**Background**

A contractor mows road banks, dams and orchard slopes too steep for a person to walk behind a machine. It needs a remote-controlled tracked lawn mower that one operator steers from safe ground. The contractor runs its own fleet and pays for every repair, so blades, tracks, bearings and electrical units must be replaceable in its workshop with hand tools.

**Goals**

- Cut 533 mm wide. Cutting height adjustable by radio at least from 25 to 130 mm, over the full range within 10 s.
- Climb, descend and hold on a 40 degree grass bank, and climb it at 2.5 km/h or more.
- Propulsion rated at 1,200 W.
- Mean ground pressure below 12 kPa, so that wet banks are not rutted.
- Blade at rest within 3 s of a stop command, a press of the stop control on the machine, or loss of radio. The tracks must then hold the slope.

**Constraints**

- No more than 1,050 mm wide and 600 mm high, and 1,100 mm long at any cutting height, for the contractor's trailers and for work under branches.
- Mass up to 180 kg.
- Power comes from the fleet's 224 cc petrol engine, 4.6 kW at 3,000 r/min, available with a vertical or horizontal shaft. The vertical one has a 203 mm bolt circle and a 25 mm keyed shaft.
- Electrical equipment is 24 V, to suit the depot's chargers.
- The front must take a 700 N push against a tree or post.
- Outdoor work in rain, dust and wet grass.
- Guarding against thrown objects and foot contact to ISO 5395.
- 400 machines a year.
- The maker is an outdoor-machinery firm with its own fabrication, machining, finishing and assembly. Its suppliers cover castings, forgings, plastics, rubber, hydraulics, drives and electronics.

The designer's answer:

**What the bank asks of the machine**

I size for 160 kg. On 40 degrees, with rolling drag at a tenth of the wheel load, the tracks must push 160 × 9.81 × (0.643 + 0.077) = 1,130 N. The other severe case is the whole weight on one track, 1,570 N. The engine can put 14 N m into the blade, and the front takes 700 N.

**Where the deck goes**

A deck ahead of the tracks would cut grass before they flatten it. But the tracks are 818 mm long and the deck 666 mm without its tail and front apron: 1,484 mm, far over the limit. So the deck hangs between the tracks. The price is that the tracks run outside the cut, and on each pass one of them presses down standing grass. Whether the next pass still cuts it is to be tested.

Across the machine, a 566 mm deck, 9 mm of air each side, two side plates, two 30 mm spacer tubes and two 132 mm track beams add up to 916 mm. The axle bolt heads bring it to 941 mm.

**The engine rides on the deck**

A horizontal-shaft engine needs a right-angle drive to the blade. A vertical one on the frame rails would top out at 572 mm, but its belt would have to follow a deck that moves 130 mm. I bolt the vertical engine to the deck and put the blade on its crankshaft. The engine's bearings carry the blade, and height adjustment disturbs no drive.

Two 5 mm pins at 24 mm radius turn the blade. They shear at about 2 × 19.6 mm² × 350 MPa × 0.024 m = 330 N m, before the crankshaft suffers.

**Getting power from a moving deck to the tracks**

A mechanical drive would need sliding shafts. Hydraulics would need a pump on the deck, hoses that flex with it and radio-controlled valves. Electric drive needs only slack cable. A 1,600 W alternator stands on the deck behind the engine, driven by one V-belt whose centres never change with height. It feeds a 24 V battery, and the battery covers starting and traction peaks.

Each track has a bought 600 W gearmotor with a 35:1 reducer and a spring-applied brake. It gives 1.9 N m × 35 × 0.9 = 60 N m, with 120 N m peak. The sprocket's ten teeth at 60 mm pitch give a working radius of 95.5 mm, so the slope asks 1,130 × 0.0955 / 2 = 54 N m of each. At 3,000 r/min the speed is 3.1 km/h. The peak pull of 1,260 N acts 28 mm outside the step where the shaft narrows to 20 mm. It bends the shaft there to 1,260 × 28 / 785 = 45 MPa, and the torque adds 76 MPa of shear, before keyway and track pretension are counted; with both, its fatigue strength has to be worked out before release.

On a full climb the alternator takes about 1.8 kW from the engine and leaves some 2.8 kW, or 9 N m, for the blade. In heavy grass the operator must slow down.

**Tracks that a workshop can change**

The rubber tracks are 150 mm wide with steel cores. Between rear wheel and idler 626 mm lies on the ground, so the pressure is 1,570 / (2 × 0.626 × 0.150) = 8.4 kPa. The wheels have no suspension; at 3 km/h I accept that.

Each beam is a folded 4 mm channel crossed by three M20 bolts. Every wheel turns on two sealed 6204 bearings, and spacers let the bolt clamp the inner rings without loading the balls. A plain spacer between the bearings would hide their inner rings, and changing them would take a puller. So each of its ends has two notches, 9 mm wide and 16 mm deep: an 8 mm drift, leaned through one bearing's bore, catches the other's inner ring by 3 mm and knocks it out. A threaded bar with washers draws the new bearings in. The notches leave 182 of the end's 240 mm², on which the bolt's 38 kN presses with 209 MPa. That is too near the 235 MPa of S235, so this spacer is of C45, which bears 300 MPa. The idler's slot runs 55 mm back for changing the track and 11 mm ahead for stretch, moved by a fork and an M12 screw.

**Holding the outboard tracks**

With all the weight on one track, 1,570 N acts 98 mm outboard of the side plate: 154 N m. Spread over the 520 mm spacer tube, that would bend the 4 mm plate alone to 154,000 / (520 × 4² / 6) = 111 MPa. Gussets above the beam and a knee at the rear cross-member relieve the plate. The open frame still twists, by an estimated 20 mm on rough ground. That stays open: the fatigue of its welds and the strain on the deck's lift must be calculated, and the cross-members stiffened if either is too high.

**A level lift**

A deck hinged at one end would tilt by 11 degrees for a rise of 130 mm at its free end. Instead, front and rear cranks with 200 mm arms, joined by tie bars, keep it level. Two push-only actuators turn the front cranks, and a cross-bar ties left to right.

The deck with its engine weighs about 40 kg. At the top it asks 392 N × 0.197 m = 77 N m, and the actuators give 2 × 1,500 × 0.065 = 195 N m. At the bottom it asks 43 N m against 165. The 52 mm stroke takes 6.5 s at 8 mm/s, and self-locking screws keep the deck from sinking. They can't hold it down: nose up at 40 degrees, the lowest deck lifts itself with 392 × (0.167 × 0.643 − 0.110 × 0.766) = 9 N m and floats up to a 34 mm cut. A spring must hold the cranks down; its force has to be worked out, and adds to the push below.

The arms also carry the deck forward as it sinks, so at the lowest cut its nose leads the bumper by 65 mm. Because the actuators only push, an obstacle can drive the deck up and back. That takes up to 392 × 175 / 96 = 715 N before the bumper meets the obstacle.

**Keeping stones in and feet out**

A 3 mm skirt reaches 4 mm below the blade. Seven hinged flaps let grass in at the front, and a welded bar stops them swinging outward. The rear outlet opens into a steel tail whose wall stands 120 mm behind the blade's tip.

**Stopping**

The stop button's two contacts carry the coil current of the contactor and of the solenoid that holds off the flywheel brake. A stuck relay therefore cannot defeat it. With brake and engine drag at 6 N m, the blade stops in 0.032 kg m² × 314 rad/s / 6 = 1.7 s.

**Making 400 a year**

That volume suits laser-cut and folded sheet better than press tools. S235 of 2 to 6 mm makes frame, deck and levers; DC01 of 1.5 and 2 mm makes covers and box. Parts are MIG welded in jigs, then powder coated; the road wheels are zinc plated. Pivot bores are reamed after welding. Sheets take clinch, weld or lock nuts, not tapped threads. Hubs, spacers and pulleys are turned, the bearing spacers' notches are milled, and wheel rims are spun. Blade and sprockets are laser cut and hardened.

Engine, gearmotors, alternator, actuators, tracks, bearings, batteries and controls are bought, except for the relay board.

**Cables, assembly and service**

Batteries and controls sit in one rear box under a hinged lid. Leads leave through grommets, are tied behind them, and reach the deck in slack loops.

The welded frame receives wheels, gearmotors, lift and front cranks. The deck is built up on a bench, then hung. Tracks, rear box and cover follow, and the blade goes on last. In service the blade comes off with one bolt, and the belt guard, held by four more, then drops over its hub.

**Check against the brief**

The model below still lacks the changes for stability and deck hold-down; it can't be released without both.

- Cut: met, 533 mm. Height range: met on the level, 20 to 150 mm in 6.5 s; missed on a 40 degree climb, where the deck floats up to 34 mm.
- Climbing at 40 degrees: 54 of 60 N m by calculation, at 3.1 km/h. Drag and mass are estimates, so the torque isn't proven until both are measured. Descending, each sprocket must hold back 1,570 × (0.643 − 0.077) × 0.0955 / 2 = 42 N m; where the braking current goes when the battery is full has to be worked out. Grip, brake holding and the engine's lubrication at that tilt are to be tested.
- Stability: missed. Nose up with the deck raised, I estimate that it tips backward at 47 degrees, only 7 more than the bank, and there is no tilt cut-out. The steepest banks should be mown across or with the deck low. A tilt switch in the stop circuit must halt blade and tracks before the machine tips, with a held radio button that lets the tracks alone creep to flatter ground, and the rear wheels must move back; angle and distance have to be worked out and tried, and longer tracks turn less easily.
- Propulsion: met, 2 × 600 W.
- Ground pressure: met, 8.4 kPa.
- Blade stop: 1.7 s by calculation, to be tested, as is the radio-loss stop.
- Size: met. Width 941 mm, height 501 mm, length 924 mm at cuts above about 80 mm, growing to 983 mm at the lowest.
- Mass: 140 kg nominal. My sum of the pieces is nearer 160 kg. Both are inside 180 kg, to be confirmed by weighing.
- Engine and 24 V supply: met for fit and voltage, with the fleet's vertical engine on its 203 mm bolt circle and two 12 V batteries in series. Rated work takes 54 of the alternator's 57 A, so its output when hot is to be measured.
- Front push: met at the bumper. It lies flat on the front member, whose 56 mm top flange alone sees 700 × 584 / 4 / 2,091 = 49 MPa. At the bumper's ends, 160 mm outboard of the frame, its tube sees 700 × 160 / 900 = 124 MPa. Both are of S235, which yields at 235 MPa. At low cuts the deck meets the obstacle first and can take the whole push, which is to be tested.
- Rain and dust: to be tested. The lid is sealed along its hinge side and laps over the box's ends, and the floor is drained, but the fan grilles are open and must not be hosed.
- ISO 5395 guarding: to be tested.
- Workshop repair: met. Blade, belt, tracks and electrical units are held or tensioned by bolts, screws, nuts or snaps. The wheel bearings are pressed in, but a drift knocks them out through the notched spacers and a threaded bar draws new ones in.

design.py (build123d, millimetres) builds the pieces and their assembly, and ends with product, the parts list, where each made piece names the folder of its shop programs. Its other words: bodies: what moves as one, the first standing still; joins: how the copies of a body hold; joints: a tree, each at 0 in the pose drawn; stops: copies that meet at the end of a range; loops: pins that close a linkage; couples: gears, screws, belts and cables; cables: drawn only; order: each copy with the way it comes from, and how far; show: about six seconds of the product at work; yearly: how many are made in a year; spec: the ratings, loads, sizes and flows of such a product; drives: what moves each axis; tools: tool points with their payload. Part 1 of 4:

FILE: design.py
"""Tracked radio-controlled slope mower, 224 cc, 533 mm cut. x forward, y to the left, z up."""
import math

from build123d import *


SIDES = (-1, 1)  # right, left
PLATE, SHEET, THIN, SEAM = 4, 2, 1.5, 0.7
CLEAR = {3: 3.4, 4: 4.5, 6: 6.6, 8: 9, 10: 11, 12: 13.5, 16: 17, 20: 21}  # clearance holes
FLATS = {4: 7, 6: 10, 8: 13, 10: 16, 12: 18, 14: 21, 16: 24, 20: 30}
HEAD = {6: 4, 8: 5.3, 10: 6.4, 12: 7.5, 16: 10, 20: 12.5}
NUT = {4: 3.2, 6: 5.2, 8: 6.8, 10: 8.4, 12: 10.8, 14: 12.8, 16: 14.8, 20: 18}
LOCK_NUT = {4: 5, 6: 7, 8: 9.2, 10: 11.4, 14: 17, 16: 19.6, 20: 24}
CLINCH_HOLE = {4: 5.4, 6: 8.7}  # no sheet is tapped: it takes a clinch nut or a lock nut
WASHER = {8: (8.4, 16, 1.6), 16: (17, 30, 3)}

# Frame
FRAME_Y, FRAME_REAR, FRAME_FRONT, FRAME_BOTTOM = 296, -280, 426, 113
RAIL_TOP, RAIL_W, RAIL_UNDER, RAIL_LIP = 323, 34, 250, 44
RAIL_Y = FRAME_Y - RAIL_W / 2
RAIL_REAR, LIP_FRONT = -95, 386
FRONT_MEMBER_W, FRONT_MEMBER_H = 56, 57
SHELF_REAR, KNEE_TOP_Y, KNEE_FOOT = -360, 150, 45
RAIL_CLIP_X, RAIL_CLIP_Z, CLIP_UP = (-60, 170, 300), 268, 7
LEAD_HOLE_X, LEAD_HOLE = -2, 10
GUSSET_X, GUSSET_W, GUSSET_H = (-158, 18), 84, 70

# Running gear
TRACK_Y, TRACK_W, LINKS = 392, 150, 32
BAND, LUG_H, CORE_H, HORN_H, HORN_GAP, HORN_Y = 12, 11, 16, 26, 23, 24
CORD, RUNNER_L, RUNNER_GAP = 6.5, 40, 12  # the cords' depth in the band, and the runners on each core
WHEEL_R, IDLER_PATH_R, SPROCKET_PATH_R = 59, 87, 89  # on its cords the band round them is 32 x 60 long
AXLE_Z = LUG_H + BAND + WHEEL_R
REAR_WHEEL, MIDDLE_WHEEL = (-301, AXLE_Z), (10, AXLE_Z)
IDLER = (325, LUG_H + BAND + IDLER_PATH_R)
SPROCKET = (-211, 262)
BEAM_W, BEAM_TOP, BEAM_BOTTOM, BEAM_REAR, BEAM_FRONT, BEAM_NOSE = 132, 153, 58, -273, 334, 326
BEAM_IN = BEAM_W / 2 - PLATE
NOTCH_X, NOTCH_W, NOTCH_DEEP = 150, 39, 84
SLOT_BACK, SLOT_AHEAD = 55, 11
SPACER_W, SPACER_H, SPACER_FRONT = TRACK_Y - BEAM_W / 2 - FRAME_Y, BEAM_TOP - FRAME_BOTTOM, 240
SPACER_WALL = 3
BULKHEAD_T, FORK_T, FORK_L, FORK_H, FORK_PLAY = 6, 5, 86, 56, 0.4
FORK_Y = BEAM_IN - FORK_PLAY
HUB_L, HUB_D, HUB_COLLAR_D, HUB_BORE, HUB_MOUTH = 100, 56, 60, 40, 48
RIM_IN, RIM_W, RIM_T, IDLER_T = 27, 30, 3, 20
BEARING_BORE, BEARING_D, BEARING_W = 20, 47, 14  # 6204-2RS
BEARING_SEAT, BEARING_Y, BEARING_FLOAT = 46.98, 31, 0.4  # N7; the inner faces; one seat is deeper, so that the spacer places its bearing
SPACER_D, SPACER_BORE, SPACER_BODY_D, SPACER_GAP = 28, 20.5, 32, 0.7
DRIFT_W, DRIFT_DEEP = 9, 16  # notches in the bearing spacer's ends, for an 8 mm drift
TEETH, SPROCKET_T, SPROCKET_TIP_R = 10, 10, 88
DRIVE_HUB_D, DRIVE_HUB_L, DRIVE_FLANGE_D, DRIVE_FLANGE_T, DRIVE_BOLT_R = 38, 41, 92, 8, 34
DRIVE_SHAFT_D, DRIVE_KEY, DRIVE_KEY_TOP = 20, 6, 12.8  # DIN 6885 key 6 x 6
DRIVE_HUB_Y = TRACK_Y + SPROCKET_T / 2 + DRIVE_FLANGE_T  # its outer face
MOTOR_TILT, MOTOR_UP, MOTOR_D, MOTOR_END = 6, 131, 124, 197
GEARBOX_BOLT_R, GEARBOX_NOSE_D, GEARBOX_CAP = 43, 56, (-39, 109)
GEARBOX_Y = FRAME_Y - PLATE

# Deck lift
FRONT_PIVOT, REAR_PIVOT = (308, 302), (22, 302)
LEVER_T, LEVER_LEAN, PIN_RADIUS, BAR_RADIUS, BAR_D, BAR_WALL = 6, 3, 67, 113, 22, 2.5
ARM_L, ARM_DROP = 200, 22
PLAY, PIN_PLAY, PIVOT_PLAY = 0.2, 0.4, 0.5  # a side: in a cut hole, beside a link, beside the folded rail
PIVOT_SLEEVE_D, PIVOT_BUSH_D, PIVOT_FLANGE_D, BUSH_FLANGE = 22, 25, 29, 2
PIN_BUSH_D, PIN_FLANGE_D, EYE_SLEEVE_D, CRANK_HUB_D, CRANK_HUB_L = 14, 20, 12, 28, 28
SLEEVE_L = RAIL_W + 2 * (BUSH_FLANGE + PIVOT_PLAY)
OUTER_Y = RAIL_Y + SLEEVE_L / 2 + LEVER_T / 2  # middle planes of the levers
CRANK_Y = RAIL_Y - SLEEVE_L / 2 - LEVER_T / 2
BAR_L = 2 * OUTER_Y - LEVER_T
REAR_ARM_Y = CRANK_Y - LEVER_T - CRANK_HUB_L
LINK_STEP = LEVER_T + WASHER[8][2] + PIN_PLAY  # from a lever to the link that is pinned to it
ACTUATOR_X, ACTUATOR_TANG, ACTUATOR_MOTOR_UP = 86, 11.5, 38
LIFT_UP, LIFT_DOWN = 11.4, -34.6  # cutting height 150 to 20


def polar(radius, degrees, centre=(0, 0)):
    return centre[0] + radius * math.cos(math.radians(degrees)), centre[1] + radius * math.sin(math.radians(degrees))


def shifted(a, b):
    return a[0] + b[0], a[1] + b[1]


PIN, BAR, EYE = polar(PIN_RADIUS, 90 - LEVER_LEAN), polar(BAR_RADIUS, 90 - LEVER_LEAN), polar(ARM_L, 180 + ARM_DROP)
FRONT_PIN, REAR_PIN = shifted(FRONT_PIVOT, PIN), shifted(REAR_PIVOT, PIN)
FRONT_EYE, REAR_EYE = shifted(FRONT_PIVOT, EYE), shifted(REAR_PIVOT, EYE)
ACTUATOR = (ACTUATOR_X, FRONT_PIN[1])

# Deck
DECK_T, DECK_TOP, DECK_Y, DECK_FRONT, SKIRT_BOTTOM = 3, 203, 283, 405, 108
DECK_REAR, DECK_CORNER, OUTLET_W, OUTLET_H = -261, 166, 200, 66
TAIL_REAR, TAIL_Y = -365, 110  # the tail's wall stands 120 behind the blade's tip
DECK_UNDER = DECK_TOP - DECK_T
APRON_LIP, APRON_ANGLE = 32, 42
FLAP_ROD, FLAP_ROD_D, FLAPS, FLAP_PITCH, FLAP_W = (394, 181), 8, 7, 79.5, 76
FLAP_CURL_R, FLAP_DROP, FLAP_ROD_L, FLAP_ROD_THREAD = 4.4, 74, 2 * DECK_Y + 24, 14
FLAP_STOP_X, FLAP_STOP_H = 401, 32
FLAP_LUG_W, FLAP_LUG_H = 24, 30
REAR_FLAP_W, REAR_FLAP_T, REAR_FLAP_Z, REAR_FLAP_DROP, REAR_FLAP_BOLTS = 200, 4, 128, 32, (-78, -26, 26, 78)
FLAP_TOP, FLAP_CORNER = 12, 4
ENGINE_X, ENGINE_Z, ENGINE_BOLT_R = 24, DECK_TOP + PLATE, 101.5  # 8 inch bolt circle of vertical-shaft engines
ENGINE_BOLTS = [polar(ENGINE_BOLT_R, a) for a in (0, 120, 240)]
CRANK_D, CRANK_KEY, CRANK_KEY_TOP = 25, 8, 15.8  # 25 mm crankshaft, DIN 6885 key 8 x 7
ALTERNATOR_X, ALTERNATOR_EAR, ALTERNATOR_SHAFT, ALTERNATOR_KEY, ALTERNATOR_KEY_TOP = -182, 70, 17, 5, 10.8
ALTERNATOR_R, ALTERNATOR_H, EAR_T, REGULATOR_UP, REGULATOR_STUD = 57, 96, 12, 104, (64, 10)
WELD_NUT_HOLE = 10.5  # DIN 929 M8
ALTERNATOR_SLIDE, DECK_CLIP, DECK_CLIP_REACH = 24, (-175, 165), 17
PULLEY_TOP, PULLEY_L, BELT_Z, ENGINE_PULLEY_D, ALTERNATOR_PULLEY_D = 193, 22, 180, 104, 67
PULLEY_BOSS, BOSS_WALL = 12, 8  # for the engine pulley's set screw
GROOVE_W, GROOVE_DEEP = 9.7, 11  # ISO 4183 groove for XPZ belts
GROOVE_ANGLE = {ALTERNATOR_PULLEY_D: 34, ENGINE_PULLEY_D: 38}  # ISO 4183: 34 up to a datum diameter of 80, 38 above it
GUARD_X, GUARD_Y, GUARD_H, GUARD_BOLTS = (-236, 96), 104, 56, [(x, s * 117) for x in (-205, 78) for s in SIDES]
BLADE_Z, BLADE_T, BLADE_R, BLADE_W, BLADE_EDGE, BLADE_PIN_X = 112, 4, 264, 56, 35, 24  # skirt and flaps reach 4 below it
BLADE_EDGE_FROM, BLADE_BEVEL, BLADE_LAND, BLADE_NECK = 150, 30, 0.4, 8
WING_FROM, WING_KNEE, WING_L, WING_ANGLE = 195, 25, 24, 35
BLADE_HUB_D, BLADE_FLANGE_D, BLADE_FLANGE_T, DRIVE_PIN_D, DRIVE_PIN_HOLE = 42, 62, 32, 5, 4.98
BLADE_HUB_L = PULLEY_TOP - PULLEY_L - PULLEY_BOSS - BLADE_Z - BLADE_T
RECOIL_Z = 203  # above the engine's foot

# Electrical box, cover, lamps and bumper
BOX_FRONT, BOX_REAR, BOX_Y, BOX_BOTTOM, BOX_TOP = FRAME_REAR - PLATE, -453, 291, 274, 476
SLOPE_FRONT, SLOPE_FOOT = -363, 403
FLOOR_Z, WALL_X = BOX_BOTTOM + SHEET, BOX_FRONT - SHEET
LID_Y, LID_RIM, TRAY_LIP, LID_OPEN = 295.5, 12, 40, 149.6
HINGE, HINGE_Y, HINGE_W, HINGE_T, HINGE_SCREW, HINGE_PITCH = (-280, 480), 186, 54, 4.5, 22, 30
FAN, FAN_SIZE, FAN_T, FAN_HOLES = (-367, 361), 92, 25, 82.5  # standard 92 mm fan
STOP_X, PANEL_HOLE, SOCKET, SOCKET_SCREWS = -331, 22.4, (-342, 432), 38  # 22 mm panel hole of IEC 60947-5-1
METER_Y, LAMP_SWITCH_Y, MAIN_SWITCH_Y, LATCH_Z, LATCH_FLATS = -20, -90, -160, 330, 20
LID_CLIP, AERIAL = (-309, 120), (-22, 120)
SEAL_W, SEAL_T = 9, 3
SEAL_X, SEAL_Z = BOX_FRONT - 2 * SHEET - SEAL_W, BOX_TOP - THIN - SEAL_T
BATTERY, BATTERY_Y, POLE, POLE_W, POLE_LEAD_UP = (77, 181, 167), 122.5, (-27, 75, 9), 12, 5  # 12 V 20 Ah block
MAT, MAT_Z, LINER_T = (4, 180, 170), 365, 2
BATTERY_X = WALL_X - MAT[0] - BATTERY[0] / 2
POLE_X, POLE_FOOT, OUTER_POLE, INNER_POLE = BATTERY_X + POLE[0], FLOOR_Z + BATTERY[2], BATTERY_Y + POLE[1], BATTERY_Y - POLE[1]
STRAP_X, STRAP_W, STRAP_HALF, STRAP_HOLE, STRAP_FOOT = -325, 25, BATTERY[1] / 2 + LINER_T, 107, 118
BOX_BOLT_Y, BOX_BOLT_Z, DRAIN_X, DRAIN_Y, DRAIN_D = 230, 302, (-437, -304), 275, 6
GROMMET_Z, GROMMET_HOLES, LEAD_Y, MOTOR_LEAD_Y = (343, 382, 421), (26, 34, 26), 4, 7.5
HEAVY_LEAD, LIGHT_LEAD, MOTOR_LEAD = 6, 5, 13
COMB_Y, COMB_L, COMB_TOOTH, TIE_X = 21, 24, 10, WALL_X - 16
BAY_X, CONTROLLER_Y, BOARD_Y, RECEIVER_Y, CONTACTOR_Y, SOLENOID_Y = -408, -168, 0, 94, 155, 226
CONTROLLER_HOLES = [(x, y) for x in (-17, 17) for y in (-84, 84)]
PLUG_PITCH, MOTOR_PLUG_Y, MOTOR_PLUG_UP = 60, 85, (82, 64)
BOARD, BOARD_T, BOARD_UP, STANDOFF_HOLE = (72, 148), 2, 8, 4.2
BOARD_HOLES = [(x, y) for x in (-31, 31) for y in (-69, 69)]
FOOT_PITCH, WALL_UNIT_Y, WALL_UNIT_Z, WALL_PITCH = 56, 242, 395, 84
COVER_TOP, COVER_FRONT, COVER_REAR, COVER_BAY_X, COVER_BAY_Y = 480, -52, -274, -112, 156
COVER_SCREW, FOOT_SCREW, BRACKET_T, EARTH_BOLT = (-249, 235), (-34, 280), 3, (-279, 390)
BRACKET_Y = (COVER_SCREW[1], 0, -COVER_SCREW[1])  # the cover only rests on the middle one
LOUVRE_REAR, LOUVRES, LOUVRE_PITCH, LOUVRE_W, LOUVRE_FIRST = -245, 13, 13.3, 7, -71
LOUVRE_ROWS = ((404, 466), (333, 389))
THROTTLE, THROTTLE_SCREWS, THROTTLE_CABLE, THROTTLE_LEAN = (235, 405), 68, (10, 9), 8
HOOD_REAR, HOOD_FRONT, HOOD_TOP, HOOD_FOOT_Y, HOOD_KNEE_Y, HOOD_Y, HOOD_SCREW = 371, FRAME_FRONT, 406, 119, 164, 284, (396, 103)
LAMP, LAMP_UP, STIRRUP_T = (388, 215), 47, 3
BUMPER_Z, BUMPER_H, BUMPER_T, BUMPER_WALL, BUMPER_Y, BUMPER_R, BUMPER_END = 306, 40, 15, 2, 456, 52, 354
BUMPER_SLEEVE_D = 16
BUMPER_X = FRAME_FRONT + BUMPER_T / 2
BUMPER_BOLTS = [s * y for s in SIDES for y in (213, 259)]

MIN, MAX = (Align.CENTER, Align.CENTER, Align.MIN), (Align.CENTER, Align.CENTER, Align.MAX)


# ---------------------------------------------------------------- sketches that many pieces share

def outline(*corners):
    """A polygon; a corner (x, y, r) is rounded."""
    with BuildSketch() as sketch:
        with BuildLine():
            Polyline(*[c[:2] for c in corners], close=True)
        make_face()
        for x, y, radius in [c for c in corners if len(c) == 3]:
            fillet(sketch.vertices().sort_by_distance((x, y, 0))[0], radius)
    return sketch.sketch


def folded(points, thickness, radius=None):
    """The section of a folded sheet: points lie on one face, the metal is to their left, radius is the inside one."""
    radius = radius or thickness
    ways = [(Vector(b) - Vector(a)).normalized() for a, b in zip(points, points[1:])]
    near, far = [], []
    for point, a, b in zip(points, [ways[0], *ways], [*ways, ways[-1]]):
        across = Vector(point) + Vector(-a.Y - b.Y, a.X + b.X) * (thickness / (1 + a.dot(b)))
        turn = a.cross(b).Z
        radii = ((), ()) if abs(turn) < 1e-9 else ((radius + thickness,), (radius,))[::1 if turn > 0 else -1]
        near.append((*point, *radii[0]))
        far.append((across.X, across.Y, *radii[1]))
    return outline(*near, *far[::-1])


def tangents(circles):
    """For circles (x, y, r) in anticlockwise order: the angle at which a band leaves each for the next."""
    return [math.degrees(math.atan2(b[1] - a[1], b[0] - a[0]) - math.acos((a[2] - b[2]) / math.dist(a[:2], b[:2])))
            for a, b in zip(circles, [*circles[1:], circles[0]])]


def wrapped(*circles, grow=0):
    """The outline of a taut band round circles (x, y, r) in anticlockwise order."""
    leave = tangents(circles)
    with BuildSketch() as sketch:
        with BuildLine():
            for k, (x, y, r) in enumerate(circles):
                after, wrap = circles[(k + 1) % len(circles)], (leave[k] - leave[k - 1]) % 360
                ThreePointArc(*[polar(r + grow, leave[k - 1] + f * wrap, (x, y)) for f in (0, 0.5, 1)])
                Line(polar(r + grow, leave[k], (x, y)), polar(after[2] + grow, leave[k], after))
        make_face()
    return sketch.sketch


def turned(*corners):
    """A half section (r, z) about the Z axis."""
    return Plane.XZ * outline(*corners)


def tube_section(bore, outside, length, edge=0.5):
    a, b = bore / 2, outside / 2
    return [(a + edge, 0), (b - edge, 0), (b, edge), (b, length - edge), (b - edge, length), (a + edge, length), (a, length - edge), (a, edge)]


def keyway(width, top):
    return outline((0, -width / 2), (top, -width / 2), (top, width / 2), (0, width / 2))


def front(x):
    """The plane across the machine at x, with y and z as its axes."""
    return Plane.YZ.offset(x)


def side(y):
    """The plane along the machine at y, with x and z as its axes; it faces -y."""
    return Plane.XZ.offset(-y)


def level(z):
    return Plane.XY.offset(z)


SLOPE_WAY = Vector(SLOPE_FRONT - BOX_REAR, 0, BOX_TOP - SLOPE_FOOT).normalized()
PANEL = Plane(Vector(BOX_REAR, 0, SLOPE_FOOT) + SLOPE_WAY * 50, x_dir=SLOPE_WAY, z_dir=(-SLOPE_WAY.Z, 0, SLOPE_WAY.X))
GEARBOX_BOLTS = [polar(GEARBOX_BOLT_R, 45 + 90 * k - MOTOR_TILT, SPROCKET) for k in range(4)]
FAN_SCREWS = [(FAN[0] + a * FAN_HOLES / 2, FAN[1] + b * FAN_HOLES / 2) for a in SIDES for b in SIDES]
HINGE_SCREWS_Y = [s * HINGE_Y + k * HINGE_PITCH / 2 for s in SIDES for k in SIDES]
STRAP_BOLTS_Y = [s * BATTERY_Y + k * STRAP_HOLE for s in SIDES for k in SIDES]
FLOOR_SCREWS = [*[(BAY_X + x, CONTROLLER_Y + y) for x, y in CONTROLLER_HOLES],
                *[(BAY_X + k * FOOT_PITCH / 2, y) for y in (RECEIVER_Y, CONTACTOR_Y, SOLENOID_Y) for k in SIDES]]
WALL_SCREWS = [(WALL_UNIT_Y, WALL_UNIT_Z + k * WALL_PITCH / 2) for k in SIDES]
STANDOFFS = [(BAY_X + x, BOARD_Y + y) for x, y in BOARD_HOLES]
TRACK_WHEELS = [(*REAR_WHEEL, WHEEL_R), (*IDLER, IDLER_PATH_R), (*SPROCKET, SPROCKET_PATH_R)]
FIRST_CORE = 126  # degrees round the sprocket at which a core of the track sits in a gap


# ---------------------------------------------------------------- frame

def make_right_side_plate():
    """Side wall and folded rail in one; the gearmotor bolts to its rear end."""
    lip_z, inner = RAIL_TOP - RAIL_LIP, RAIL_W - 2 * PLATE
    with BuildPart() as plate:
        section = folded([(RAIL_W, lip_z), (RAIL_W, RAIL_TOP), (0, RAIL_TOP), (0, FRAME_BOTTOM)], PLATE)
        extrude(front(FRAME_REAR) * section, FRAME_FRONT - FRAME_REAR, dir=(1, 0, 0))
        profile = outline((FRAME_REAR, FRAME_BOTTOM), (315, FRAME_BOTTOM, 24), (315, BEAM_TOP, 10), (215, RAIL_UNDER, 28),
                          (FRAME_FRONT - 12, RAIL_UNDER, 5), (FRAME_FRONT, lip_z), (FRAME_FRONT, RAIL_TOP), (RAIL_REAR, RAIL_TOP),
                          (RAIL_REAR, RAIL_TOP - 2 * PLATE), (FRAME_REAR, RAIL_TOP - 2 * PLATE))
        extrude(side(0) * profile, RAIL_W, dir=(0, 1, 0), mode=Mode.INTERSECT)
        with Locations((FRAME_REAR, PLATE, 0)):  # the rail stops short of the gearbox
            Box(RAIL_REAR - FRAME_REAR, RAIL_W, RAIL_TOP, align=Align.MIN, mode=Mode.SUBTRACT)
        with Locations((LIP_FRONT, inner, 0)):  # and its lip short of the bumper's nuts
            Box(FRAME_FRONT - LIP_FRONT, RAIL_W, RAIL_TOP, align=Align.MIN, mode=Mode.SUBTRACT)
        with BuildSketch(side(0)):
            with Locations(FRONT_PIVOT, REAR_PIVOT):
                Circle(PIVOT_BUSH_D / 2)
            with Locations(SPROCKET):
                Circle(GEARBOX_NOSE_D / 2 + PLAY)
            with Locations(*GEARBOX_BOLTS):
                Circle(CLEAR[8] / 2)
        extrude(amount=-RAIL_W, mode=Mode.SUBTRACT)
        with BuildSketch(side(inner)):  # room for the deck pin at full height
            with Locations(polar(ARM_L, 180 + ARM_DROP - LIFT_UP, FRONT_PIVOT)):
                Circle(15)
        extrude(amount=-2 * PLATE, mode=Mode.SUBTRACT)
        with BuildSketch(level(RAIL_TOP)):
            with Locations((FOOT_SCREW[0], FRAME_Y - FOOT_SCREW[1])):
                Circle(CLINCH_HOLE[6] / 2)
            with Locations((LEAD_HOLE_X, RAIL_W / 2)):
                Circle(LEAD_HOLE / 2)
        extrude(amount=-PLATE, mode=Mode.SUBTRACT)
    return plate.part


def mirrored(piece):
    with BuildPart() as other:
        add(mirror(piece, Plane.XZ, mode=Mode.PRIVATE))
    return other.part


def make_left_side_plate():
    return mirrored(make_right_side_plate())


def make_front_member():
    with BuildPart() as member:
        section = folded([(FRAME_FRONT, RAIL_TOP - FRONT_MEMBER_H), (FRAME_FRONT, RAIL_TOP), (FRAME_FRONT - FRONT_MEMBER_W, RAIL_TOP)], PLATE)
        extrude(side(0) * section, FRAME_Y - PLATE, both=True)
        with BuildSketch(level(RAIL_TOP)):  # the top lies between the rails
            with Locations(*[(FRAME_FRONT, s * FRAME_Y) for s in SIDES]):
                Rectangle(4 * FRONT_MEMBER_W, 2 * (RAIL_W - 2 * PLATE))
            with Locations(*[(LIP_FRONT, s * FRAME_Y) for s in SIDES]):  # its seam runs on round the end of each lip and fills the groove beside it
                Rectangle(FRONT_MEMBER_W, 2 * RAIL_W, align=(Align.MAX, Align.CENTER))
            with Locations(*[(x, s * y) for x, y in (HOOD_SCREW, LAMP) for s in SIDES]):
                Circle(CLEAR[8] / 2)
        extrude(amount=-2 * PLATE, mode=Mode.SUBTRACT)
        with BuildSketch(front(FRAME_FRONT)):
            with Locations(*[(y, BUMPER_Z) for y in BUMPER_BOLTS]):
                Circle(CLEAR[10] / 2)
        extrude(amount=-PLATE, mode=Mode.SUBTRACT)
    return member.part


def make_rear_member():
    """An angle that joins the side plates and carries the electrical box"""
    with BuildPart() as member:
        section = folded([(SHELF_REAR, BOX_BOTTOM - PLATE), (FRAME_REAR, BOX_BOTTOM - PLATE), (FRAME_REAR, RAIL_TOP)], PLATE)
        extrude(side(0) * section, FRAME_Y, both=True)
        with BuildSketch(front(FRAME_REAR)):
            with Locations(*[(s * BOX_BOLT_Y, BOX_BOLT_Z) for s in SIDES]):
                Circle(CLEAR[8] / 2)
        extrude(amount=-PLATE, mode=Mode.SUBTRACT)
        with BuildSketch(level(BOX_BOTTOM)):
            with Locations(*[(STRAP_X, y) for y in STRAP_BOLTS_Y]):
                Circle(CLINCH_HOLE[6] / 2)
            with Locations(*[(DRAIN_X[1], s * DRAIN_Y) for s in SIDES]):
                Circle(DRAIN_D / 2 + 2)
        extrude(amount=-PLATE, mode=Mode.SUBTRACT)
    return member.part


def make_rear_knee():
    """Leads the moment of the outboard track from the side plate into the rear member"""
    edge, top = FRAME_Y - PLATE, RAIL_TOP - 2 * PLATE
    with BuildPart() as knee:
        with BuildSketch(Plane.YZ):
            add(outline((edge, FRAME_BOTTOM), (edge, top), (KNEE_TOP_Y, top, 6), (KNEE_TOP_Y, BOX_BOTTOM - PLATE, 20), (edge - KNEE_FOOT, FRAME_BOTTOM, 10)))
            with Locations((BOX_BOLT_Y, BOX_BOLT_Z)):
                Circle(CLEAR[8] / 2, mode=Mode.SUBTRACT)
        extrude(amount=PLATE / 2, both=True)
    return knee.part


def make_right_track_beam():
    half, knee = BEAM_W / 2, BEAM_TOP - 2 * PLATE
    nose_r = (knee - BEAM_BOTTOM) / 2
    with BuildPart() as beam:
        section = folded([(half, BEAM_BOTTOM), (half, BEAM_TOP), (-half, BEAM_TOP), (-half, BEAM_BOTTOM)], PLATE)
        extrude(front(0) * section, 400, both=True)
        profile = outline((BEAM_REAR, BEAM_TOP), (BEAM_REAR, knee), (REAR_WHEEL[0] - 48, BEAM_BOTTOM, 22), (BEAM_NOSE, BEAM_BOTTOM),
                          (BEAM_FRONT, knee - 2), (BEAM_FRONT, BEAM_TOP))
        with BuildSketch(side(0)):
            add(profile)
            with Locations((BEAM_NOSE, BEAM_BOTTOM + nose_r)):
                Circle(nose_r)
            with Locations(REAR_WHEEL, MIDDLE_WHEEL):
                Circle(CLEAR[20] / 2, mode=Mode.SUBTRACT)
            with Locations((IDLER[0] + (SLOT_AHEAD - SLOT_BACK) / 2, IDLER[1])):
                SlotCenterToCenter(SLOT_BACK + SLOT_AHEAD, CLEAR[20], mode=Mode.SUBTRACT)
        extrude(amount=half, both=True, mode=Mode.INTERSECT)
        with BuildSketch(side(-half)):  # spanner notch at the tension nuts
            with Locations((NOTCH_X + NOTCH_W / 2, BEAM_TOP)):
                RectangleRounded(NOTCH_W, 2 * (BEAM_TOP - IDLER[1]), 6)
        extrude(amount=-NOTCH_DEEP, mode=Mode.SUBTRACT)
        with BuildSketch(level(BEAM_TOP)):  # ways for the idler and for the track's horns
            with Locations((BEAM_FRONT, 0)):
                RectangleRounded(2 * 128, IDLER_T + 8, 6)
                RectangleRounded(2 * 16, 60, 6)
            with Locations((BEAM_REAR - 22, 0)):
                Circle(48)
        extrude(amount=-PLATE, mode=Mode.SUBTRACT)
    return beam.part


def make_left_track_beam():
    return mirrored(make_right_track_beam())


def make_beam_spacer():
    """Box tube between side plate and track beam"""
    with BuildPart() as tube:
        with BuildSketch(Plane.YZ):
            RectangleRounded(SPACER_W, SPACER_H, 2 * SPACER_WALL)
            RectangleRounded(SPACER_W - 2 * SPACER_WALL, SPACER_H - 2 * SPACER_WALL, SPACER_WALL, mode=Mode.SUBTRACT)
        extrude(amount=SPACER_FRONT - FRAME_REAR)
    return tube.part


def make_gusset():
    with BuildPart() as gusset:
        extrude(front(0) * outline((0, 6), (6, 0), (GUSSET_W, 0), (GUSSET_W, 6), (6, GUSSET_H), (0, GUSSET_H)), PLATE / 2, both=True)
    return gusset.part


def make_bulkhead():
    """Takes the thrust of the tension screw"""
    top, bottom = BEAM_TOP - PLATE - IDLER[1], BEAM_BOTTOM + 8 - IDLER[1]
    with BuildPart() as bulkhead:
        with BuildSketch(Plane.YZ):
            add(outline((-BEAM_IN, bottom), (BEAM_IN, bottom), (BEAM_IN, top - 6), (BEAM_IN - 6, top), (6 - BEAM_IN, top), (-BEAM_IN, top - 6)))
            Circle(CLEAR[12] / 2, mode=Mode.SUBTRACT)
        extrude(amount=-BULKHEAD_T)
    return bulkhead.part


def make_actuator_lug():
    foot = RAIL_TOP - ACTUATOR[1]
    with BuildPart() as lug:
        with BuildSketch(Plane.XZ):
            add(outline((-36, foot), (12, foot), (12, 13, 10), (-34, 7, 8)))
            Circle(8.4 / 2, mode=Mode.SUBTRACT)
        extrude(amount=PLATE / 2, both=True)
    return lug.part


# ---------------------------------------------------------------- running gear

def wheel_hub_section(seat_d=BEARING_SEAT):
    end, face, seat, mouth = HUB_L / 2, BEARING_Y + BEARING_W, seat_d / 2, HUB_MOUTH / 2
    half = [(HUB_COLLAR_D / 2, RIM_IN), (HUB_D / 2, RIM_IN), (HUB_D / 2, end - 1), (HUB_D / 2 - 1, end),
            (mouth + 0.5, end), (mouth, end - 0.5), (mouth, face + mouth - seat), (seat, face)]
    deep = BEARING_Y - BEARING_FLOAT
    return [*half, (seat, deep), (HUB_BORE / 2, deep), (HUB_BORE / 2, -BEARING_Y), (seat, -BEARING_Y), *[(r, -z) for r, z in half[::-1]]]


def make_turned(section):
    with BuildPart() as piece:
        revolve(turned(*section), Axis.Z)
    return piece.part


def make_wheel_hub():
    return make_turned(wheel_hub_section())


def make_wheel_rim():
    """A spun cup; two stand back to back on a hub, and the track's horns run between them."""
    with BuildPart() as rim:
        revolve(Plane.XZ * folded([(HUB_D / 2 + PLAY, 0), (WHEEL_R, 0), (WHEEL_R, RIM_W)], RIM_T, 2 * RIM_T), Axis.Z)
    return rim.part


def make_idler_disc():
    """Rolls on the runners of the track's cores, between the horns"""
    with BuildPart() as disc:
        with BuildSketch():
            Circle(IDLER_PATH_R - CORE_H)
            Circle(HUB_COLLAR_D / 2 + PLAY, mode=Mode.SUBTRACT)
        extrude(amount=IDLER_T / 2, both=True)
    return disc.part


def spacer_section(nose, collar, collar_d, body_d, length, edge=0.3):
    """The nose at z = 0 bears on the bearing's inner ring only; the collar, from z = nose, holds the spacer on the hub's axis until the axle is in."""
    a, b, c, d = SPACER_BORE / 2, SPACER_D / 2, collar_d / 2 - SPACER_GAP, body_d / 2
    return [(a + edge, 0), (b - edge, 0), (b, edge), (b, nose), (c - edge, nose), (c, nose + edge), (c, nose + collar - edge), (c - edge, nose + collar), (d, nose + collar),
            (d, length - edge), (d - edge, length), (a + edge, length), (a, length - edge), (a, edge)]


SPACER_Y = BEARING_Y + BEARING_W
BEARING_SPACER = spacer_section(BEARING_Y - 8, 16, HUB_BORE, SPACER_D, 2 * BEARING_Y)
WHEEL_SPACER = spacer_section(1.5, 3, HUB_MOUTH, SPACER_BODY_D, BEAM_IN - SPACER_Y)
IDLER_SPACER = spacer_section(1.5, 3, HUB_MOUTH, SPACER_BODY_D, FORK_Y - FORK_T - PLAY - SPACER_Y)


def make_bearing_spacer():
    """Two notches in each end let a drift reach the bearing's inner ring."""
    with BuildPart() as spacer:
        add(make_turned(BEARING_SPACER))
        with Locations((0, 0, 0), (0, 0, 2 * BEARING_Y)):
            Box(2 * SPACER_D, DRIFT_W, 2 * DRIFT_DEEP, mode=Mode.SUBTRACT)
    return spacer.part


def make_wheel_spacer():
    return make_turned(WHEEL_SPACER)


def make_idler_spacer():
    return make_turned(IDLER_SPACER)


def make_tension_fork():
    with BuildPart() as fork:
        extrude(folded([(FORK_H / 2, FORK_Y), (-FORK_L, FORK_Y), (-FORK_L, -FORK_Y), (FORK_H / 2, -FORK_Y)], FORK_T), FORK_H / 2, both=True)
        fillet(fork.edges().filter_by(Axis.Y).group_by(Axis.X)[-1], 20)
        with BuildSketch(Plane.XZ):
            Circle(CLEAR[20] / 2)
        extrude(amount=FORK_Y, both=True, mode=Mode.SUBTRACT)
        with BuildSketch(front(-FORK_L)):
            Circle(CLEAR[12] / 2)
        extrude(amount=FORK_T, mode=Mode.SUBTRACT)
    return fork.part


def make_sprocket():
    """Ten teeth for 60 mm pitch; the track's cores lie on the root circle."""
    root = SPROCKET_PATH_R - CORE_H
    with BuildPart() as sprocket:
        with BuildSketch() as sketch:
            Circle(root)
            with PolarLocations(0, TEETH, start_angle=180 / TEETH):
                add(outline((root - 6, -11), (SPROCKET_TIP_R, -5, 2), (SPROCKET_TIP_R, 5, 2), (root - 6, 11)))
            fillet([v for v in sketch.vertices() if abs(math.hypot(v.X, v.Y) - root) < 0.01 and abs(v.Y) > 0.01], 5)
            for k in range(4):
                with BuildLine(mode=Mode.PRIVATE) as window:
                    CenterArc((0, 0), 55, 90 * k - 24, 48)
                SlotArc(window.edge(), 18, mode=Mode.SUBTRACT)
            Circle(DRIVE_HUB_D / 2 + PLAY, mode=Mode.SUBTRACT)
            with PolarLocations(DRIVE_BOLT_R, 4, start_angle=45):
                Circle(8.4 / 2, mode=Mode.SUBTRACT)
        extrude(amount=SPROCKET_T / 2, both=True)
    return sprocket.part


def sprocket_hub_section():
    bore, boss, flange, step = DRIVE_SHAFT_D / 2, DRIVE_HUB_D / 2, DRIVE_FLANGE_D / 2, DRIVE_HUB_L - DRIVE_FLANGE_T
    return [(bore + 0.5, 0), (boss - 1, 0), (boss, 1), (boss, step), (flange - 0.5, step), (flange, step + 0.5), (flange, DRIVE_HUB_L - 0.5),
            (flange - 0.5, DRIVE_HUB_L), (bore + 0.5, DRIVE_HUB_L), (bore, DRIVE_HUB_L - 0.5), (bore, 0.5)]


def make_sprocket_hub():
    with BuildPart() as hub:
        revolve(turned(*sprocket_hub_section()), Axis.Z)
        extrude(keyway(DRIVE_KEY, DRIVE_KEY_TOP), DRIVE_HUB_L, mode=Mode.SUBTRACT)
        with Locations(level(DRIVE_HUB_L)), PolarLocations(DRIVE_BOLT_R, 4, start_angle=45):
            Hole(8 / 2, DRIVE_FLANGE_T)  # M8
    return hub.part


# ---------------------------------------------------------------- deck lift

def make_lever(ends, holes):
    """A plate about its pivot: ends are the rounds (x, z, r) that it reaches to, holes are (x, z, d)."""
    with BuildPart() as lever:
        with BuildSketch(Plane.XZ):
            for end in ends:
                add(wrapped((0, 0, 21), end))
            for x, z, d in [(0, 0, 16.3), *holes]:
                with Locations((x, z)):
                    Circle(d / 2, mode=Mode.SUBTRACT)
        extrude(amount=LEVER_T / 2, both=True)
    return lever.part


def make_outer_lever():
    return make_lever([(*BAR, 16)], [(*PIN, 8.4)])


def make_front_crank():
    return make_lever([(*BAR, 16), (*EYE, 16)], [(*PIN, 8.4), (*BAR, BAR_D + 2 * PLAY), (*EYE, PIN_BUSH_D)])


def make_rear_lever():
    return make_lever([(*PIN, 14)], [(*PIN, 8.4)])


def make_rear_arm():
    return make_lever([(*EYE, 16)], [(*EYE, PIN_BUSH_D)])


def make_cross_bar():
    with BuildPart() as bar:
        with BuildSketch(Plane.XZ):
            Circle(BAR_D / 2)
            Circle(BAR_D / 2 - BAR_WALL, mode=Mode.SUBTRACT)
        extrude(amount=BAR_L / 2, both=True)
    return bar.part


def make_tie_bar():
    span = FRONT_PIVOT[0] - REAR_PIVOT[0]
    with BuildPart() as bar:
        with BuildSketch(Plane.XZ):
            with Locations((span / 2, 0)):
                SlotCenterToCenter(span, 26)
            with Locations((0, 0), (span, 0)):
                Circle(PIN_BUSH_D / 2, mode=Mode.SUBTRACT)
        extrude(amount=LEVER_T / 2, both=True)
    return bar.part


def bush_section(bore, outside, flange, length):
    """A flanged bush: the flange stands on z = 0 and the barrel hangs below."""
    a, b, c = bore / 2, outside / 2, flange / 2
    return [(a + 0.3, -length), (b - 0.4, -length), (b, 0.4 - length), (b, 0), (c, 0), (c, BUSH_FLANGE - 0.3), (c - 0.3, BUSH_FLANGE),
            (a + 0.3, BUSH_FLANGE), (a, BUSH_FLANGE - 0.3), (a, 0.3 - length)]


CRANK_HUB = tube_section(16.5, CRANK_HUB_D, CRANK_HUB_L)
PIVOT_BUSH = bush_section(PIVOT_SLEEVE_D, PIVOT_BUSH_D + 0.07, PIVOT_FLANGE_D, 10)
PIN_BUSH = bush_section(8.2, PIN_BUSH_D - 0.1, PIN_FLANGE_D, LEVER_T + 2 * PIN_PLAY)
PIVOT_SLEEVE = tube_section(16.2, PIVOT_SLEEVE_D - 0.15, SLEEVE_L, 0.3)  # the press closes the bush by 0.06
EYE_SLEEVE = tube_section(8.2, EYE_SLEEVE_D - 0.1, SLEEVE_L, 0.3)


def make_crank_hub():
    return make_turned(CRANK_HUB)


def make_pivot_bush():
    return make_turned(PIVOT_BUSH)


def make_pin_bush():
    """The pin's bolt clamps it; the link turns on its barrel."""
    return make_turned(PIN_BUSH)


def make_pivot_sleeve():
    """The pivot bolt clamps the levers on its ends, so that they stand clear of the rail."""
    return make_turned(PIVOT_SLEEVE)


def make_eye_sleeve():
    return make_turned(EYE_SLEEVE)


# ---------------------------------------------------------------- deck

DECK_SHAPE = [(DECK_FRONT, DECK_Y), (DECK_REAR + DECK_CORNER, DECK_Y), (DECK_REAR, DECK_Y - DECK_CORNER),
              (DECK_REAR, DECK_CORNER - DECK_Y), (DECK_REAR + DECK_CORNER, -DECK_Y), (DECK_FRONT, -DECK_Y)]
TAIL_SHAPE = [(DECK_REAR, TAIL_Y), (TAIL_REAR, TAIL_Y), (TAIL_REAR, -TAIL_Y), (DECK_REAR, -TAIL_Y)]


def make_deck_top():
    knee = (DECK_FRONT + 2 * DECK_T * math.tan(math.radians(APRON_ANGLE / 2)), DECK_TOP)
    with BuildPart() as deck:
        with BuildSketch(level(DECK_UNDER)):
            neck = DECK_REAR + DECK_CORNER - DECK_Y + TAIL_Y
            half = [DECK_SHAPE[0], *[(*p, 2 * DECK_T) for p in (DECK_SHAPE[1], (neck, TAIL_Y), TAIL_SHAPE[1])]]
            add(outline(*half, *[(x, -y, *radius) for x, y, *radius in half[::-1]]))
            with Locations((ENGINE_X, 0)):
                Circle(60 / 2, mode=Mode.SUBTRACT)
                with Locations(*ENGINE_BOLTS):
                    Circle(CLEAR[8] / 2, mode=Mode.SUBTRACT)
            with Locations((ALTERNATOR_X, 0)):  # the alternator slides to tension the belt
                SlotCenterToCenter(ALTERNATOR_SLIDE, 42, mode=Mode.SUBTRACT)
                with Locations(*[(0, s * ALTERNATOR_EAR) for s in SIDES]):
                    Circle(WELD_NUT_HOLE / 2, mode=Mode.SUBTRACT)
            with Locations(*GUARD_BOLTS):
                Circle(CLINCH_HOLE[6] / 2, mode=Mode.SUBTRACT)
            with Locations(*[(DECK_CLIP[0], s * DECK_CLIP[1]) for s in SIDES]):
                Circle(CLEAR[6] / 2, mode=Mode.SUBTRACT)
        extrude(amount=DECK_T)
        lip = folded([polar(APRON_LIP, -APRON_ANGLE, knee), knee, (DECK_FRONT - 10, DECK_TOP)], DECK_T)
        extrude(side(0) * lip, DECK_Y - DECK_T, both=True)
    return deck.part


def make_deck_skirt():
    with BuildPart() as skirt:
        extrude(level(SKIRT_BOTTOM) * folded(DECK_SHAPE, DECK_T), DECK_UNDER - SKIRT_BOTTOM, dir=(0, 0, 1))
        with BuildSketch(side(0)):
            with Locations(FLAP_ROD):
                Circle(8.4 / 2)
        extrude(amount=DECK_Y, both=True, mode=Mode.SUBTRACT)
        with BuildSketch(front(DECK_REAR)):  # the clippings go on into the tail
            with Locations((0, SKIRT_BOTTOM)):
                RectangleRounded(OUTLET_W, 2 * OUTLET_H, 12)
        extrude(amount=DECK_T, mode=Mode.SUBTRACT)
    return skirt.part

def make_deck_tail():
    """A steel hood round the outlet, as deep as the skirt and open only downward: it stops stones, and keeps a foot from the blade"""
    with BuildPart() as tail:
        extrude(level(SKIRT_BOTTOM) * folded(TAIL_SHAPE, DECK_T), DECK_UNDER - SKIRT_BOTTOM, dir=(0, 0, 1))
        with BuildSketch(front(TAIL_REAR)):
            with Locations(*[(y, REAR_FLAP_Z) for y in REAR_FLAP_BOLTS]):
                Circle(CLEAR[6] / 2)
        extrude(amount=DECK_T, mode=Mode.SUBTRACT)
    return tail.part


def make_flap_stop():
    """Stands behind the apron, and keeps the flaps from swinging outward"""
    with BuildPart() as stop:
        with BuildSketch(Plane.YZ):
            Rectangle(2 * (DECK_Y - DECK_T - PLAY), FLAP_STOP_H, align=(Align.CENTER, Align.MAX))
        extrude(amount=DECK_T)
    return stop.part


def make_flap_lug():
    """Carries the rod between two flaps, which lever against it when they meet the stop"""
    nose, top = FLAP_STOP_X - FLAP_ROD[0], DECK_UNDER - FLAP_ROD[1]
    back, foot = nose - FLAP_LUG_W, top - FLAP_LUG_H
    with BuildPart() as lug:
        with BuildSketch(Plane.XZ):
            add(outline((back, foot, FLAP_CORNER), (nose, foot, FLAP_CORNER), (nose, top), (back, top)))
            Circle(CLEAR[FLAP_ROD_D] / 2, mode=Mode.SUBTRACT)
        extrude(amount=SHEET / 2, both=True)
    return lug.part


def make_engine_doubler():
    with BuildPart() as doubler:
        with BuildSketch():
            add(wrapped(*[(*p, 26) for p in ENGINE_BOLTS]))
            Circle(56.4 / 2, mode=Mode.SUBTRACT)
            with Locations(*ENGINE_BOLTS):
                Circle(CLEAR[8] / 2, mode=Mode.SUBTRACT)
        extrude(amount=PLATE)
    return doubler.part


def make_deck_hanger():
    foot = DECK_TOP - FRONT_EYE[1]
    with BuildPart() as hanger:
        with BuildSketch(Plane.XZ):
            add(outline((6, foot), (62, foot), (62, foot + 6), (4, 15, 12), (-15, 15, 12), (-15, -10, 10)))
            Circle(8.4 / 2, mode=Mode.SUBTRACT)
        extrude(amount=LEVER_T / 2, both=True)
    return hanger.part


def make_belt_guard():
    """Keeps grass out of the alternator's belt; it comes off over the blade's hub"""
    brim, floor = GUARD_Y + 24, DECK_UNDER - GUARD_H
    with BuildPart() as guard:
        section = folded([(-brim, DECK_UNDER - THIN), (-GUARD_Y, DECK_UNDER - THIN), (-GUARD_Y, floor), (GUARD_Y, floor),
                          (GUARD_Y, DECK_UNDER - THIN), (brim, DECK_UNDER - THIN)], THIN)
        extrude(front(GUARD_X[0]) * section, GUARD_X[1] - GUARD_X[0], dir=(1, 0, 0))
        rear, nose = GUARD_X[0] - 2 * THIN, GUARD_X[1] + 2 * THIN
        extrude(side(0) * folded([(rear, DECK_UNDER - 1), (rear, floor), (nose, floor), (nose, DECK_UNDER - 1)], THIN), GUARD_Y - 2 * THIN - 1, both=True)
        with BuildSketch(level(floor)):
            with Locations((ENGINE_X, 0)):
                Circle(BLADE_FLANGE_D / 2 + 2)
            with Locations(*GUARD_BOLTS):
                Circle(CLEAR[6] / 2)
        extrude(amount=GUARD_H, mode=Mode.SUBTRACT)
    return guard.part


def make_front_flap():
    """Hangs on the rod by its curl and swings in over the grass."""
    with BuildPart() as flap:
        with BuildSketch(Plane.XZ):
            Circle(FLAP_CURL_R + SHEET)
            Circle(FLAP_CURL_R, mode=Mode.SUBTRACT)
            Rectangle(10, 10, align=(Align.MIN, Align.MAX), mode=Mode.SUBTRACT)
            with Locations((FLAP_CURL_R, 0)):
                Rectangle(SHEET, FLAP_DROP, align=(Align.MIN, Align.MAX))
        extrude(amount=FLAP_W / 2, both=True)
    return flap.part


def make_flap_rod():
    with BuildPart() as rod:
        Cylinder(FLAP_ROD_D / 2, FLAP_ROD_L)
        chamfer(rod.edges().filter_by(GeomType.CIRCLE), 0.5)
    return rod.part


def make_flap_sheet(top, bottom, thickness):
    with BuildPart() as sheet:
        with BuildSketch(Plane.YZ):
            with Locations((0, (top + bottom) / 2)):
                RectangleRounded(REAR_FLAP_W, top - bottom, FLAP_CORNER)
            with Locations(*[(y, 0) for y in REAR_FLAP_BOLTS]):
                Circle(CLEAR[6] / 2, mode=Mode.SUBTRACT)
        extrude(amount=-thickness)
    return sheet.part


def make_rear_flap():
    return make_flap_sheet(FLAP_TOP, -REAR_FLAP_DROP, REAR_FLAP_T)  # trails under the tail's steel wall


def make_flap_strip():
    return make_flap_sheet(FLAP_TOP, -FLAP_TOP, DECK_T)


def make_blade(ground=True):
    """Turns clockwise seen from above: each end has a ground edge in front and a lift wing behind."""
    half, flat = BLADE_W / 2, WING_KNEE - 6
    with BuildPart() as end:
        with BuildSketch():
            add(outline((0, -half), (BLADE_EDGE_FROM - 20, -half, 20), (BLADE_EDGE_FROM, -BLADE_EDGE), (BLADE_R, -BLADE_EDGE), (BLADE_R, flat),
                        (WING_FROM, flat), (WING_FROM, BLADE_NECK, 10), (WING_FROM - 25, BLADE_NECK, 40), (WING_FROM - 80, half, 40), (0, half)))
        extrude(amount=BLADE_T)
        wing = folded([(0, 0), (WING_KNEE, 0), polar(WING_L, WING_ANGLE, (WING_KNEE, 0))], BLADE_T, 3 * BLADE_T)
        extrude(front(WING_FROM) * wing, BLADE_R - WING_FROM, dir=(1, 0, 0))
        with BuildSketch(Plane(Pos(0, WING_KNEE, 0) * Rot(WING_ANGLE, 0, 0))):  # the wing rises by degrees, and stays inside the tip's circle
            Polygon((WING_FROM, 6), (WING_FROM + 25, WING_L), (WING_FROM, WING_L), align=None)
            Polygon((BLADE_R, 10), (BLADE_R, WING_L), (BLADE_R - 3, WING_L), align=None)
        extrude(amount=BLADE_T, mode=Mode.SUBTRACT)
        if ground:
            bevel = outline((-BLADE_EDGE, BLADE_LAND), (-BLADE_EDGE + (BLADE_T - BLADE_LAND) / math.tan(math.radians(BLADE_BEVEL)), BLADE_T), (-BLADE_EDGE, BLADE_T))
            extrude(front(0) * bevel, BLADE_R, dir=(1, 0, 0), mode=Mode.SUBTRACT)
    with BuildPart() as blade:
        with PolarLocations(0, 2):
            add(end.part)
        Hole(10.5 / 2)
        with PolarLocations(BLADE_PIN_X, 2):
            Hole(DRIVE_PIN_D / 2 + PLAY)
    return blade.part


def blade_hub_section():
    bore, boss, flange = CRANK_D / 2, BLADE_HUB_D / 2, BLADE_FLANGE_D / 2
    return [(bore + 0.5, 0), (flange - 0.5, 0), (flange, 0.5), (flange, BLADE_FLANGE_T - 0.5), (flange - 0.5, BLADE_FLANGE_T), (boss, BLADE_FLANGE_T),
            (boss, BLADE_HUB_L - 1), (boss - 1, BLADE_HUB_L), (bore + 0.5, BLADE_HUB_L), (bore, BLADE_HUB_L - 0.5), (bore, 0.5)]


def make_blade_hub():
    with BuildPart() as hub:
        revolve(turned(*blade_hub_section()), Axis.Z)
        extrude(keyway(CRANK_KEY, CRANK_KEY_TOP), BLADE_HUB_L, mode=Mode.SUBTRACT)
        with Locations(level(BLADE_FLANGE_T)), PolarLocations(BLADE_PIN_X, 2):
            Hole(DRIVE_PIN_HOLE / 2, BLADE_FLANGE_T)  # press fit for the drive pins; a punch drives out what is left of them
    return hub.part


def pulley_section(outside, bore, boss=0, groove=True):
    """From the pulley's lower face up; the boss on top bears on the shaft's shoulder. boss: the length of one below."""
    a, b, r, middle = bore / 2, bore / 2 + BOSS_WALL, outside / 2, BELT_Z - PULLEY_TOP + PULLEY_L
    floor = GROOVE_W / 2 - GROOVE_DEEP * math.tan(math.radians(GROOVE_ANGLE[outside] / 2))
    vee = [(r, middle - GROOVE_W / 2), (r - GROOVE_DEEP, middle - floor), (r - GROOVE_DEEP, middle + floor), (r, middle + GROOVE_W / 2)]
    below = [(b - 0.5, -boss), (b, 0.5 - boss), (b, 0)] if boss else []
    return [(a + 0.5, -boss), *below, (r - 0.5, 0), (r, 0.5), *(vee if groove else []), (r, 2 * middle - 0.5), (r - 0.5, 2 * middle), (b, 2 * middle),
            (b, PULLEY_L), (a + 0.5, PULLEY_L), (a, PULLEY_L - 0.5), (a, 0.5 - boss)]


def make_pulley(outside, bore, key, key_top, boss=0):
    with BuildPart() as pulley:
        revolve(turned(*pulley_section(outside, bore, boss)), Axis.Z)
        extrude(keyway(key, key_top), PULLEY_L, both=True, mode=Mode.SUBTRACT)
        if boss:
            with Locations(side(0)), Locations((0, -boss / 2)):
                Cylinder(6 / 2, outside, align=MAX, mode=Mode.SUBTRACT)  # M6
    return pulley.part


def make_engine_pulley():
    return make_pulley(ENGINE_PULLEY_D, CRANK_D, CRANK_KEY, CRANK_KEY_TOP, PULLEY_BOSS)


def make_alternator_pulley():
    return make_pulley(ALTERNATOR_PULLEY_D, ALTERNATOR_SHAFT, ALTERNATOR_KEY, ALTERNATOR_KEY_TOP)


# ---------------------------------------------------------------- electrical box and covers

LID_SHAPE = [(BOX_FRONT - 0.5, BOX_TOP), (SLOPE_FRONT, BOX_TOP), (BOX_REAR, SLOPE_FOOT), (BOX_REAR, BOX_BOTTOM)]


def make_box_tray():
    """The top of its wall is folded in: it carries the lid's seal, and takes a slap on the stop button."""
    lip_x = BOX_REAR + THIN + 0.5
    with BuildPart() as tray:
        section = folded([(lip_x, BOX_BOTTOM + TRAY_LIP), (lip_x, BOX_BOTTOM), (BOX_FRONT, BOX_BOTTOM), (BOX_FRONT, SEAL_Z), (SEAL_X, SEAL_Z)], SHEET)
        extrude(side(0) * section, BOX_Y, both=True)
        with BuildSketch(front(BOX_FRONT)):
            for z, hole in zip(GROMMET_Z, GROMMET_HOLES):
                with Locations((0, z)):
                    Circle(hole / 2)
            with Locations(*[(s * BOX_BOLT_Y, BOX_BOLT_Z) for s in SIDES]):
                Circle(CLEAR[8] / 2)
            with Locations(*WALL_SCREWS, *[(y, HINGE[1] - HINGE_SCREW) for y in HINGE_SCREWS_Y]):
                Circle(CLINCH_HOLE[4] / 2)
            with Locations(EARTH_BOLT):
                Circle(CLEAR[6] / 2)
        extrude(amount=-SHEET, mode=Mode.SUBTRACT)
        with BuildSketch(level(BOX_BOTTOM)):
            with Locations(*[(STRAP_X, y) for y in STRAP_BOLTS_Y]):
                Circle(CLEAR[6] / 2)
            with Locations(*FLOOR_SCREWS):
                Circle(CLINCH_HOLE[4] / 2)
            with Locations(*[(x, s * DRAIN_Y) for x in DRAIN_X for s in SIDES]):  # a drain at each corner
                Circle(DRAIN_D / 2)
            with Locations(*STANDOFFS):
                Circle(STANDOFF_HOLE / 2)
        extrude(amount=SHEET, mode=Mode.SUBTRACT)
    return tray.part


def make_box_end(socket):
    """The lid rests on its edge; three rings of slots in three sectors let the fan breathe."""
    with BuildPart() as end:
        with BuildSketch(Plane.XZ, mode=Mode.PRIVATE) as grille:
            for radius in (43, 32, 21):
                Circle(radius)
                Circle(radius - 6, mode=Mode.SUBTRACT)
            with PolarLocations(0, 3, start_angle=90):
                Rectangle(50, 5, align=(Align.MIN, Align.CENTER), mode=Mode.SUBTRACT)
            RegularPolygon(10, 3, rotation=90)
        with BuildSketch(Plane.XZ):
            add(outline((BOX_FRONT, BOX_TOP), (*LID_SHAPE[1], 2 * THIN), (*LID_SHAPE[2], 2 * THIN), LID_SHAPE[3], (BOX_FRONT, BOX_BOTTOM, PLATE)))
            add(folded([(BOX_FRONT, BOX_TOP), *LID_SHAPE[1:]], THIN), mode=Mode.SUBTRACT)
            with Locations(FAN):
                add(grille.sketch_local, mode=Mode.SUBTRACT)
            with Locations(*FAN_SCREWS):
                Circle(CLEAR[4] / 2, mode=Mode.SUBTRACT)
            if socket:
                with Locations(SOCKET):
                    RectangleRounded(26, 22, 2, mode=Mode.SUBTRACT)
                    with GridLocations(SOCKET_SCREWS, 0, 2, 1):
                        Circle(CLINCH_HOLE[4] / 2, mode=Mode.SUBTRACT)
        extrude(amount=SHEET / 2, both=True)
    return end.part


def make_right_box_end():
    return make_box_end(socket=False)


def make_left_box_end():
    return make_box_end(socket=True)


def make_lid():
    with BuildPart() as lid:
        extrude(side(0) * folded(LID_SHAPE, THIN), LID_Y - THIN, both=True)
        with BuildSketch(level(BOX_TOP)):
            with Locations((STOP_X, 0)):
                Circle(PANEL_HOLE / 2)
            with Locations(*[(HINGE[0] - HINGE_SCREW, y) for y in HINGE_SCREWS_Y]):
                Circle(CLEAR[4] / 2)
        extrude(amount=-THIN, mode=Mode.SUBTRACT)
        with BuildSketch(PANEL):
            with Locations((0, METER_Y)):
                Rectangle(26.4, 45.4)
            with Locations((0, LAMP_SWITCH_Y)):
                Rectangle(19.2, 12.9)
            with Locations((0, MAIN_SWITCH_Y), AERIAL):
                Circle(PANEL_HOLE / 2)
        extrude(amount=-THIN, mode=Mode.SUBTRACT)
        with BuildSketch(front(BOX_REAR)):
            with Locations((0, LATCH_Z)):
                Circle(PANEL_HOLE / 2)
                Rectangle(LATCH_FLATS + 2 * PLAY, 2 * PANEL_HOLE, mode=Mode.INTERSECT)
        extrude(amount=THIN, mode=Mode.SUBTRACT)
    return lid.part


def make_lid_rim():
    """Laps over the box's end and sheds the rain."""
    with BuildPart() as rim:
        with BuildSketch(Plane.XZ):
            add(folded(LID_SHAPE, THIN))
            add(folded(LID_SHAPE, LID_RIM, THIN))
        extrude(amount=THIN / 2, both=True)
    return rim.part


def make_battery_strap():
    half, top, foot = STRAP_HALF, BATTERY[2] + LINER_T, STRAP_FOOT
    with BuildPart() as strap:
        section = folded([(-foot, 0), (-half, 0), (-half, top), (half, top), (half, 0), (foot, 0)], SHEET)
        extrude(front(0) * section, STRAP_W / 2, both=True)
        with GridLocations(0, 2 * STRAP_HOLE, 1, 2):
            Hole(CLEAR[6] / 2, 2 * SHEET)
    return strap.part


def make_battery_stop():
    with BuildPart() as stop:
        with BuildSketch(Plane.YZ):
            add(outline((-60, 0), (60, 0), (60, 16, 4), (-60, 16, 4)))
        extrude(amount=-SHEET)
    return stop.part


def make_battery_mat():
    """Cushions the battery against the steel wall"""
    with BuildPart() as mat:
        with BuildSketch(Plane.YZ):
            RectangleRounded(*MAT[1:], FLAP_CORNER)
        extrude(amount=-MAT[0])
    return mat.part


def make_cable_comb():
    """Each bundle is tied to a tooth behind its grommet, so that a pull ends here"""
    with BuildPart() as comb:
        with BuildSketch(Plane.XZ):
            with Locations((0, (GROMMET_Z[0] + GROMMET_Z[-1]) / 2)):
                Rectangle(8, GROMMET_Z[-1] - GROMMET_Z[0] + COMB_TOOTH, align=(Align.MAX, Align.CENTER))
            with Locations(*[(0, z) for z in GROMMET_Z]):
                Rectangle(COMB_L, COMB_TOOTH, align=(Align.MAX, Align.CENTER))
            with Locations(*[(2 - COMB_L, z) for z in GROMMET_Z]):
                RectangleRounded(5, COMB_TOOTH + 6, 2)
        extrude(amount=SHEET / 2, both=True)
    return comb.part


def make_cover_bracket():
    top = COVER_TOP - SHEET
    with BuildPart() as bracket:
        extrude(side(0) * folded([(COVER_SCREW[0] + 12, top), (BOX_FRONT, top), (BOX_FRONT, top - 32)], BRACKET_T), 14, both=True)
        with Locations((COVER_SCREW[0], 0, top)):
            Hole(CLINCH_HOLE[6] / 2, BRACKET_T)
    return bracket.part
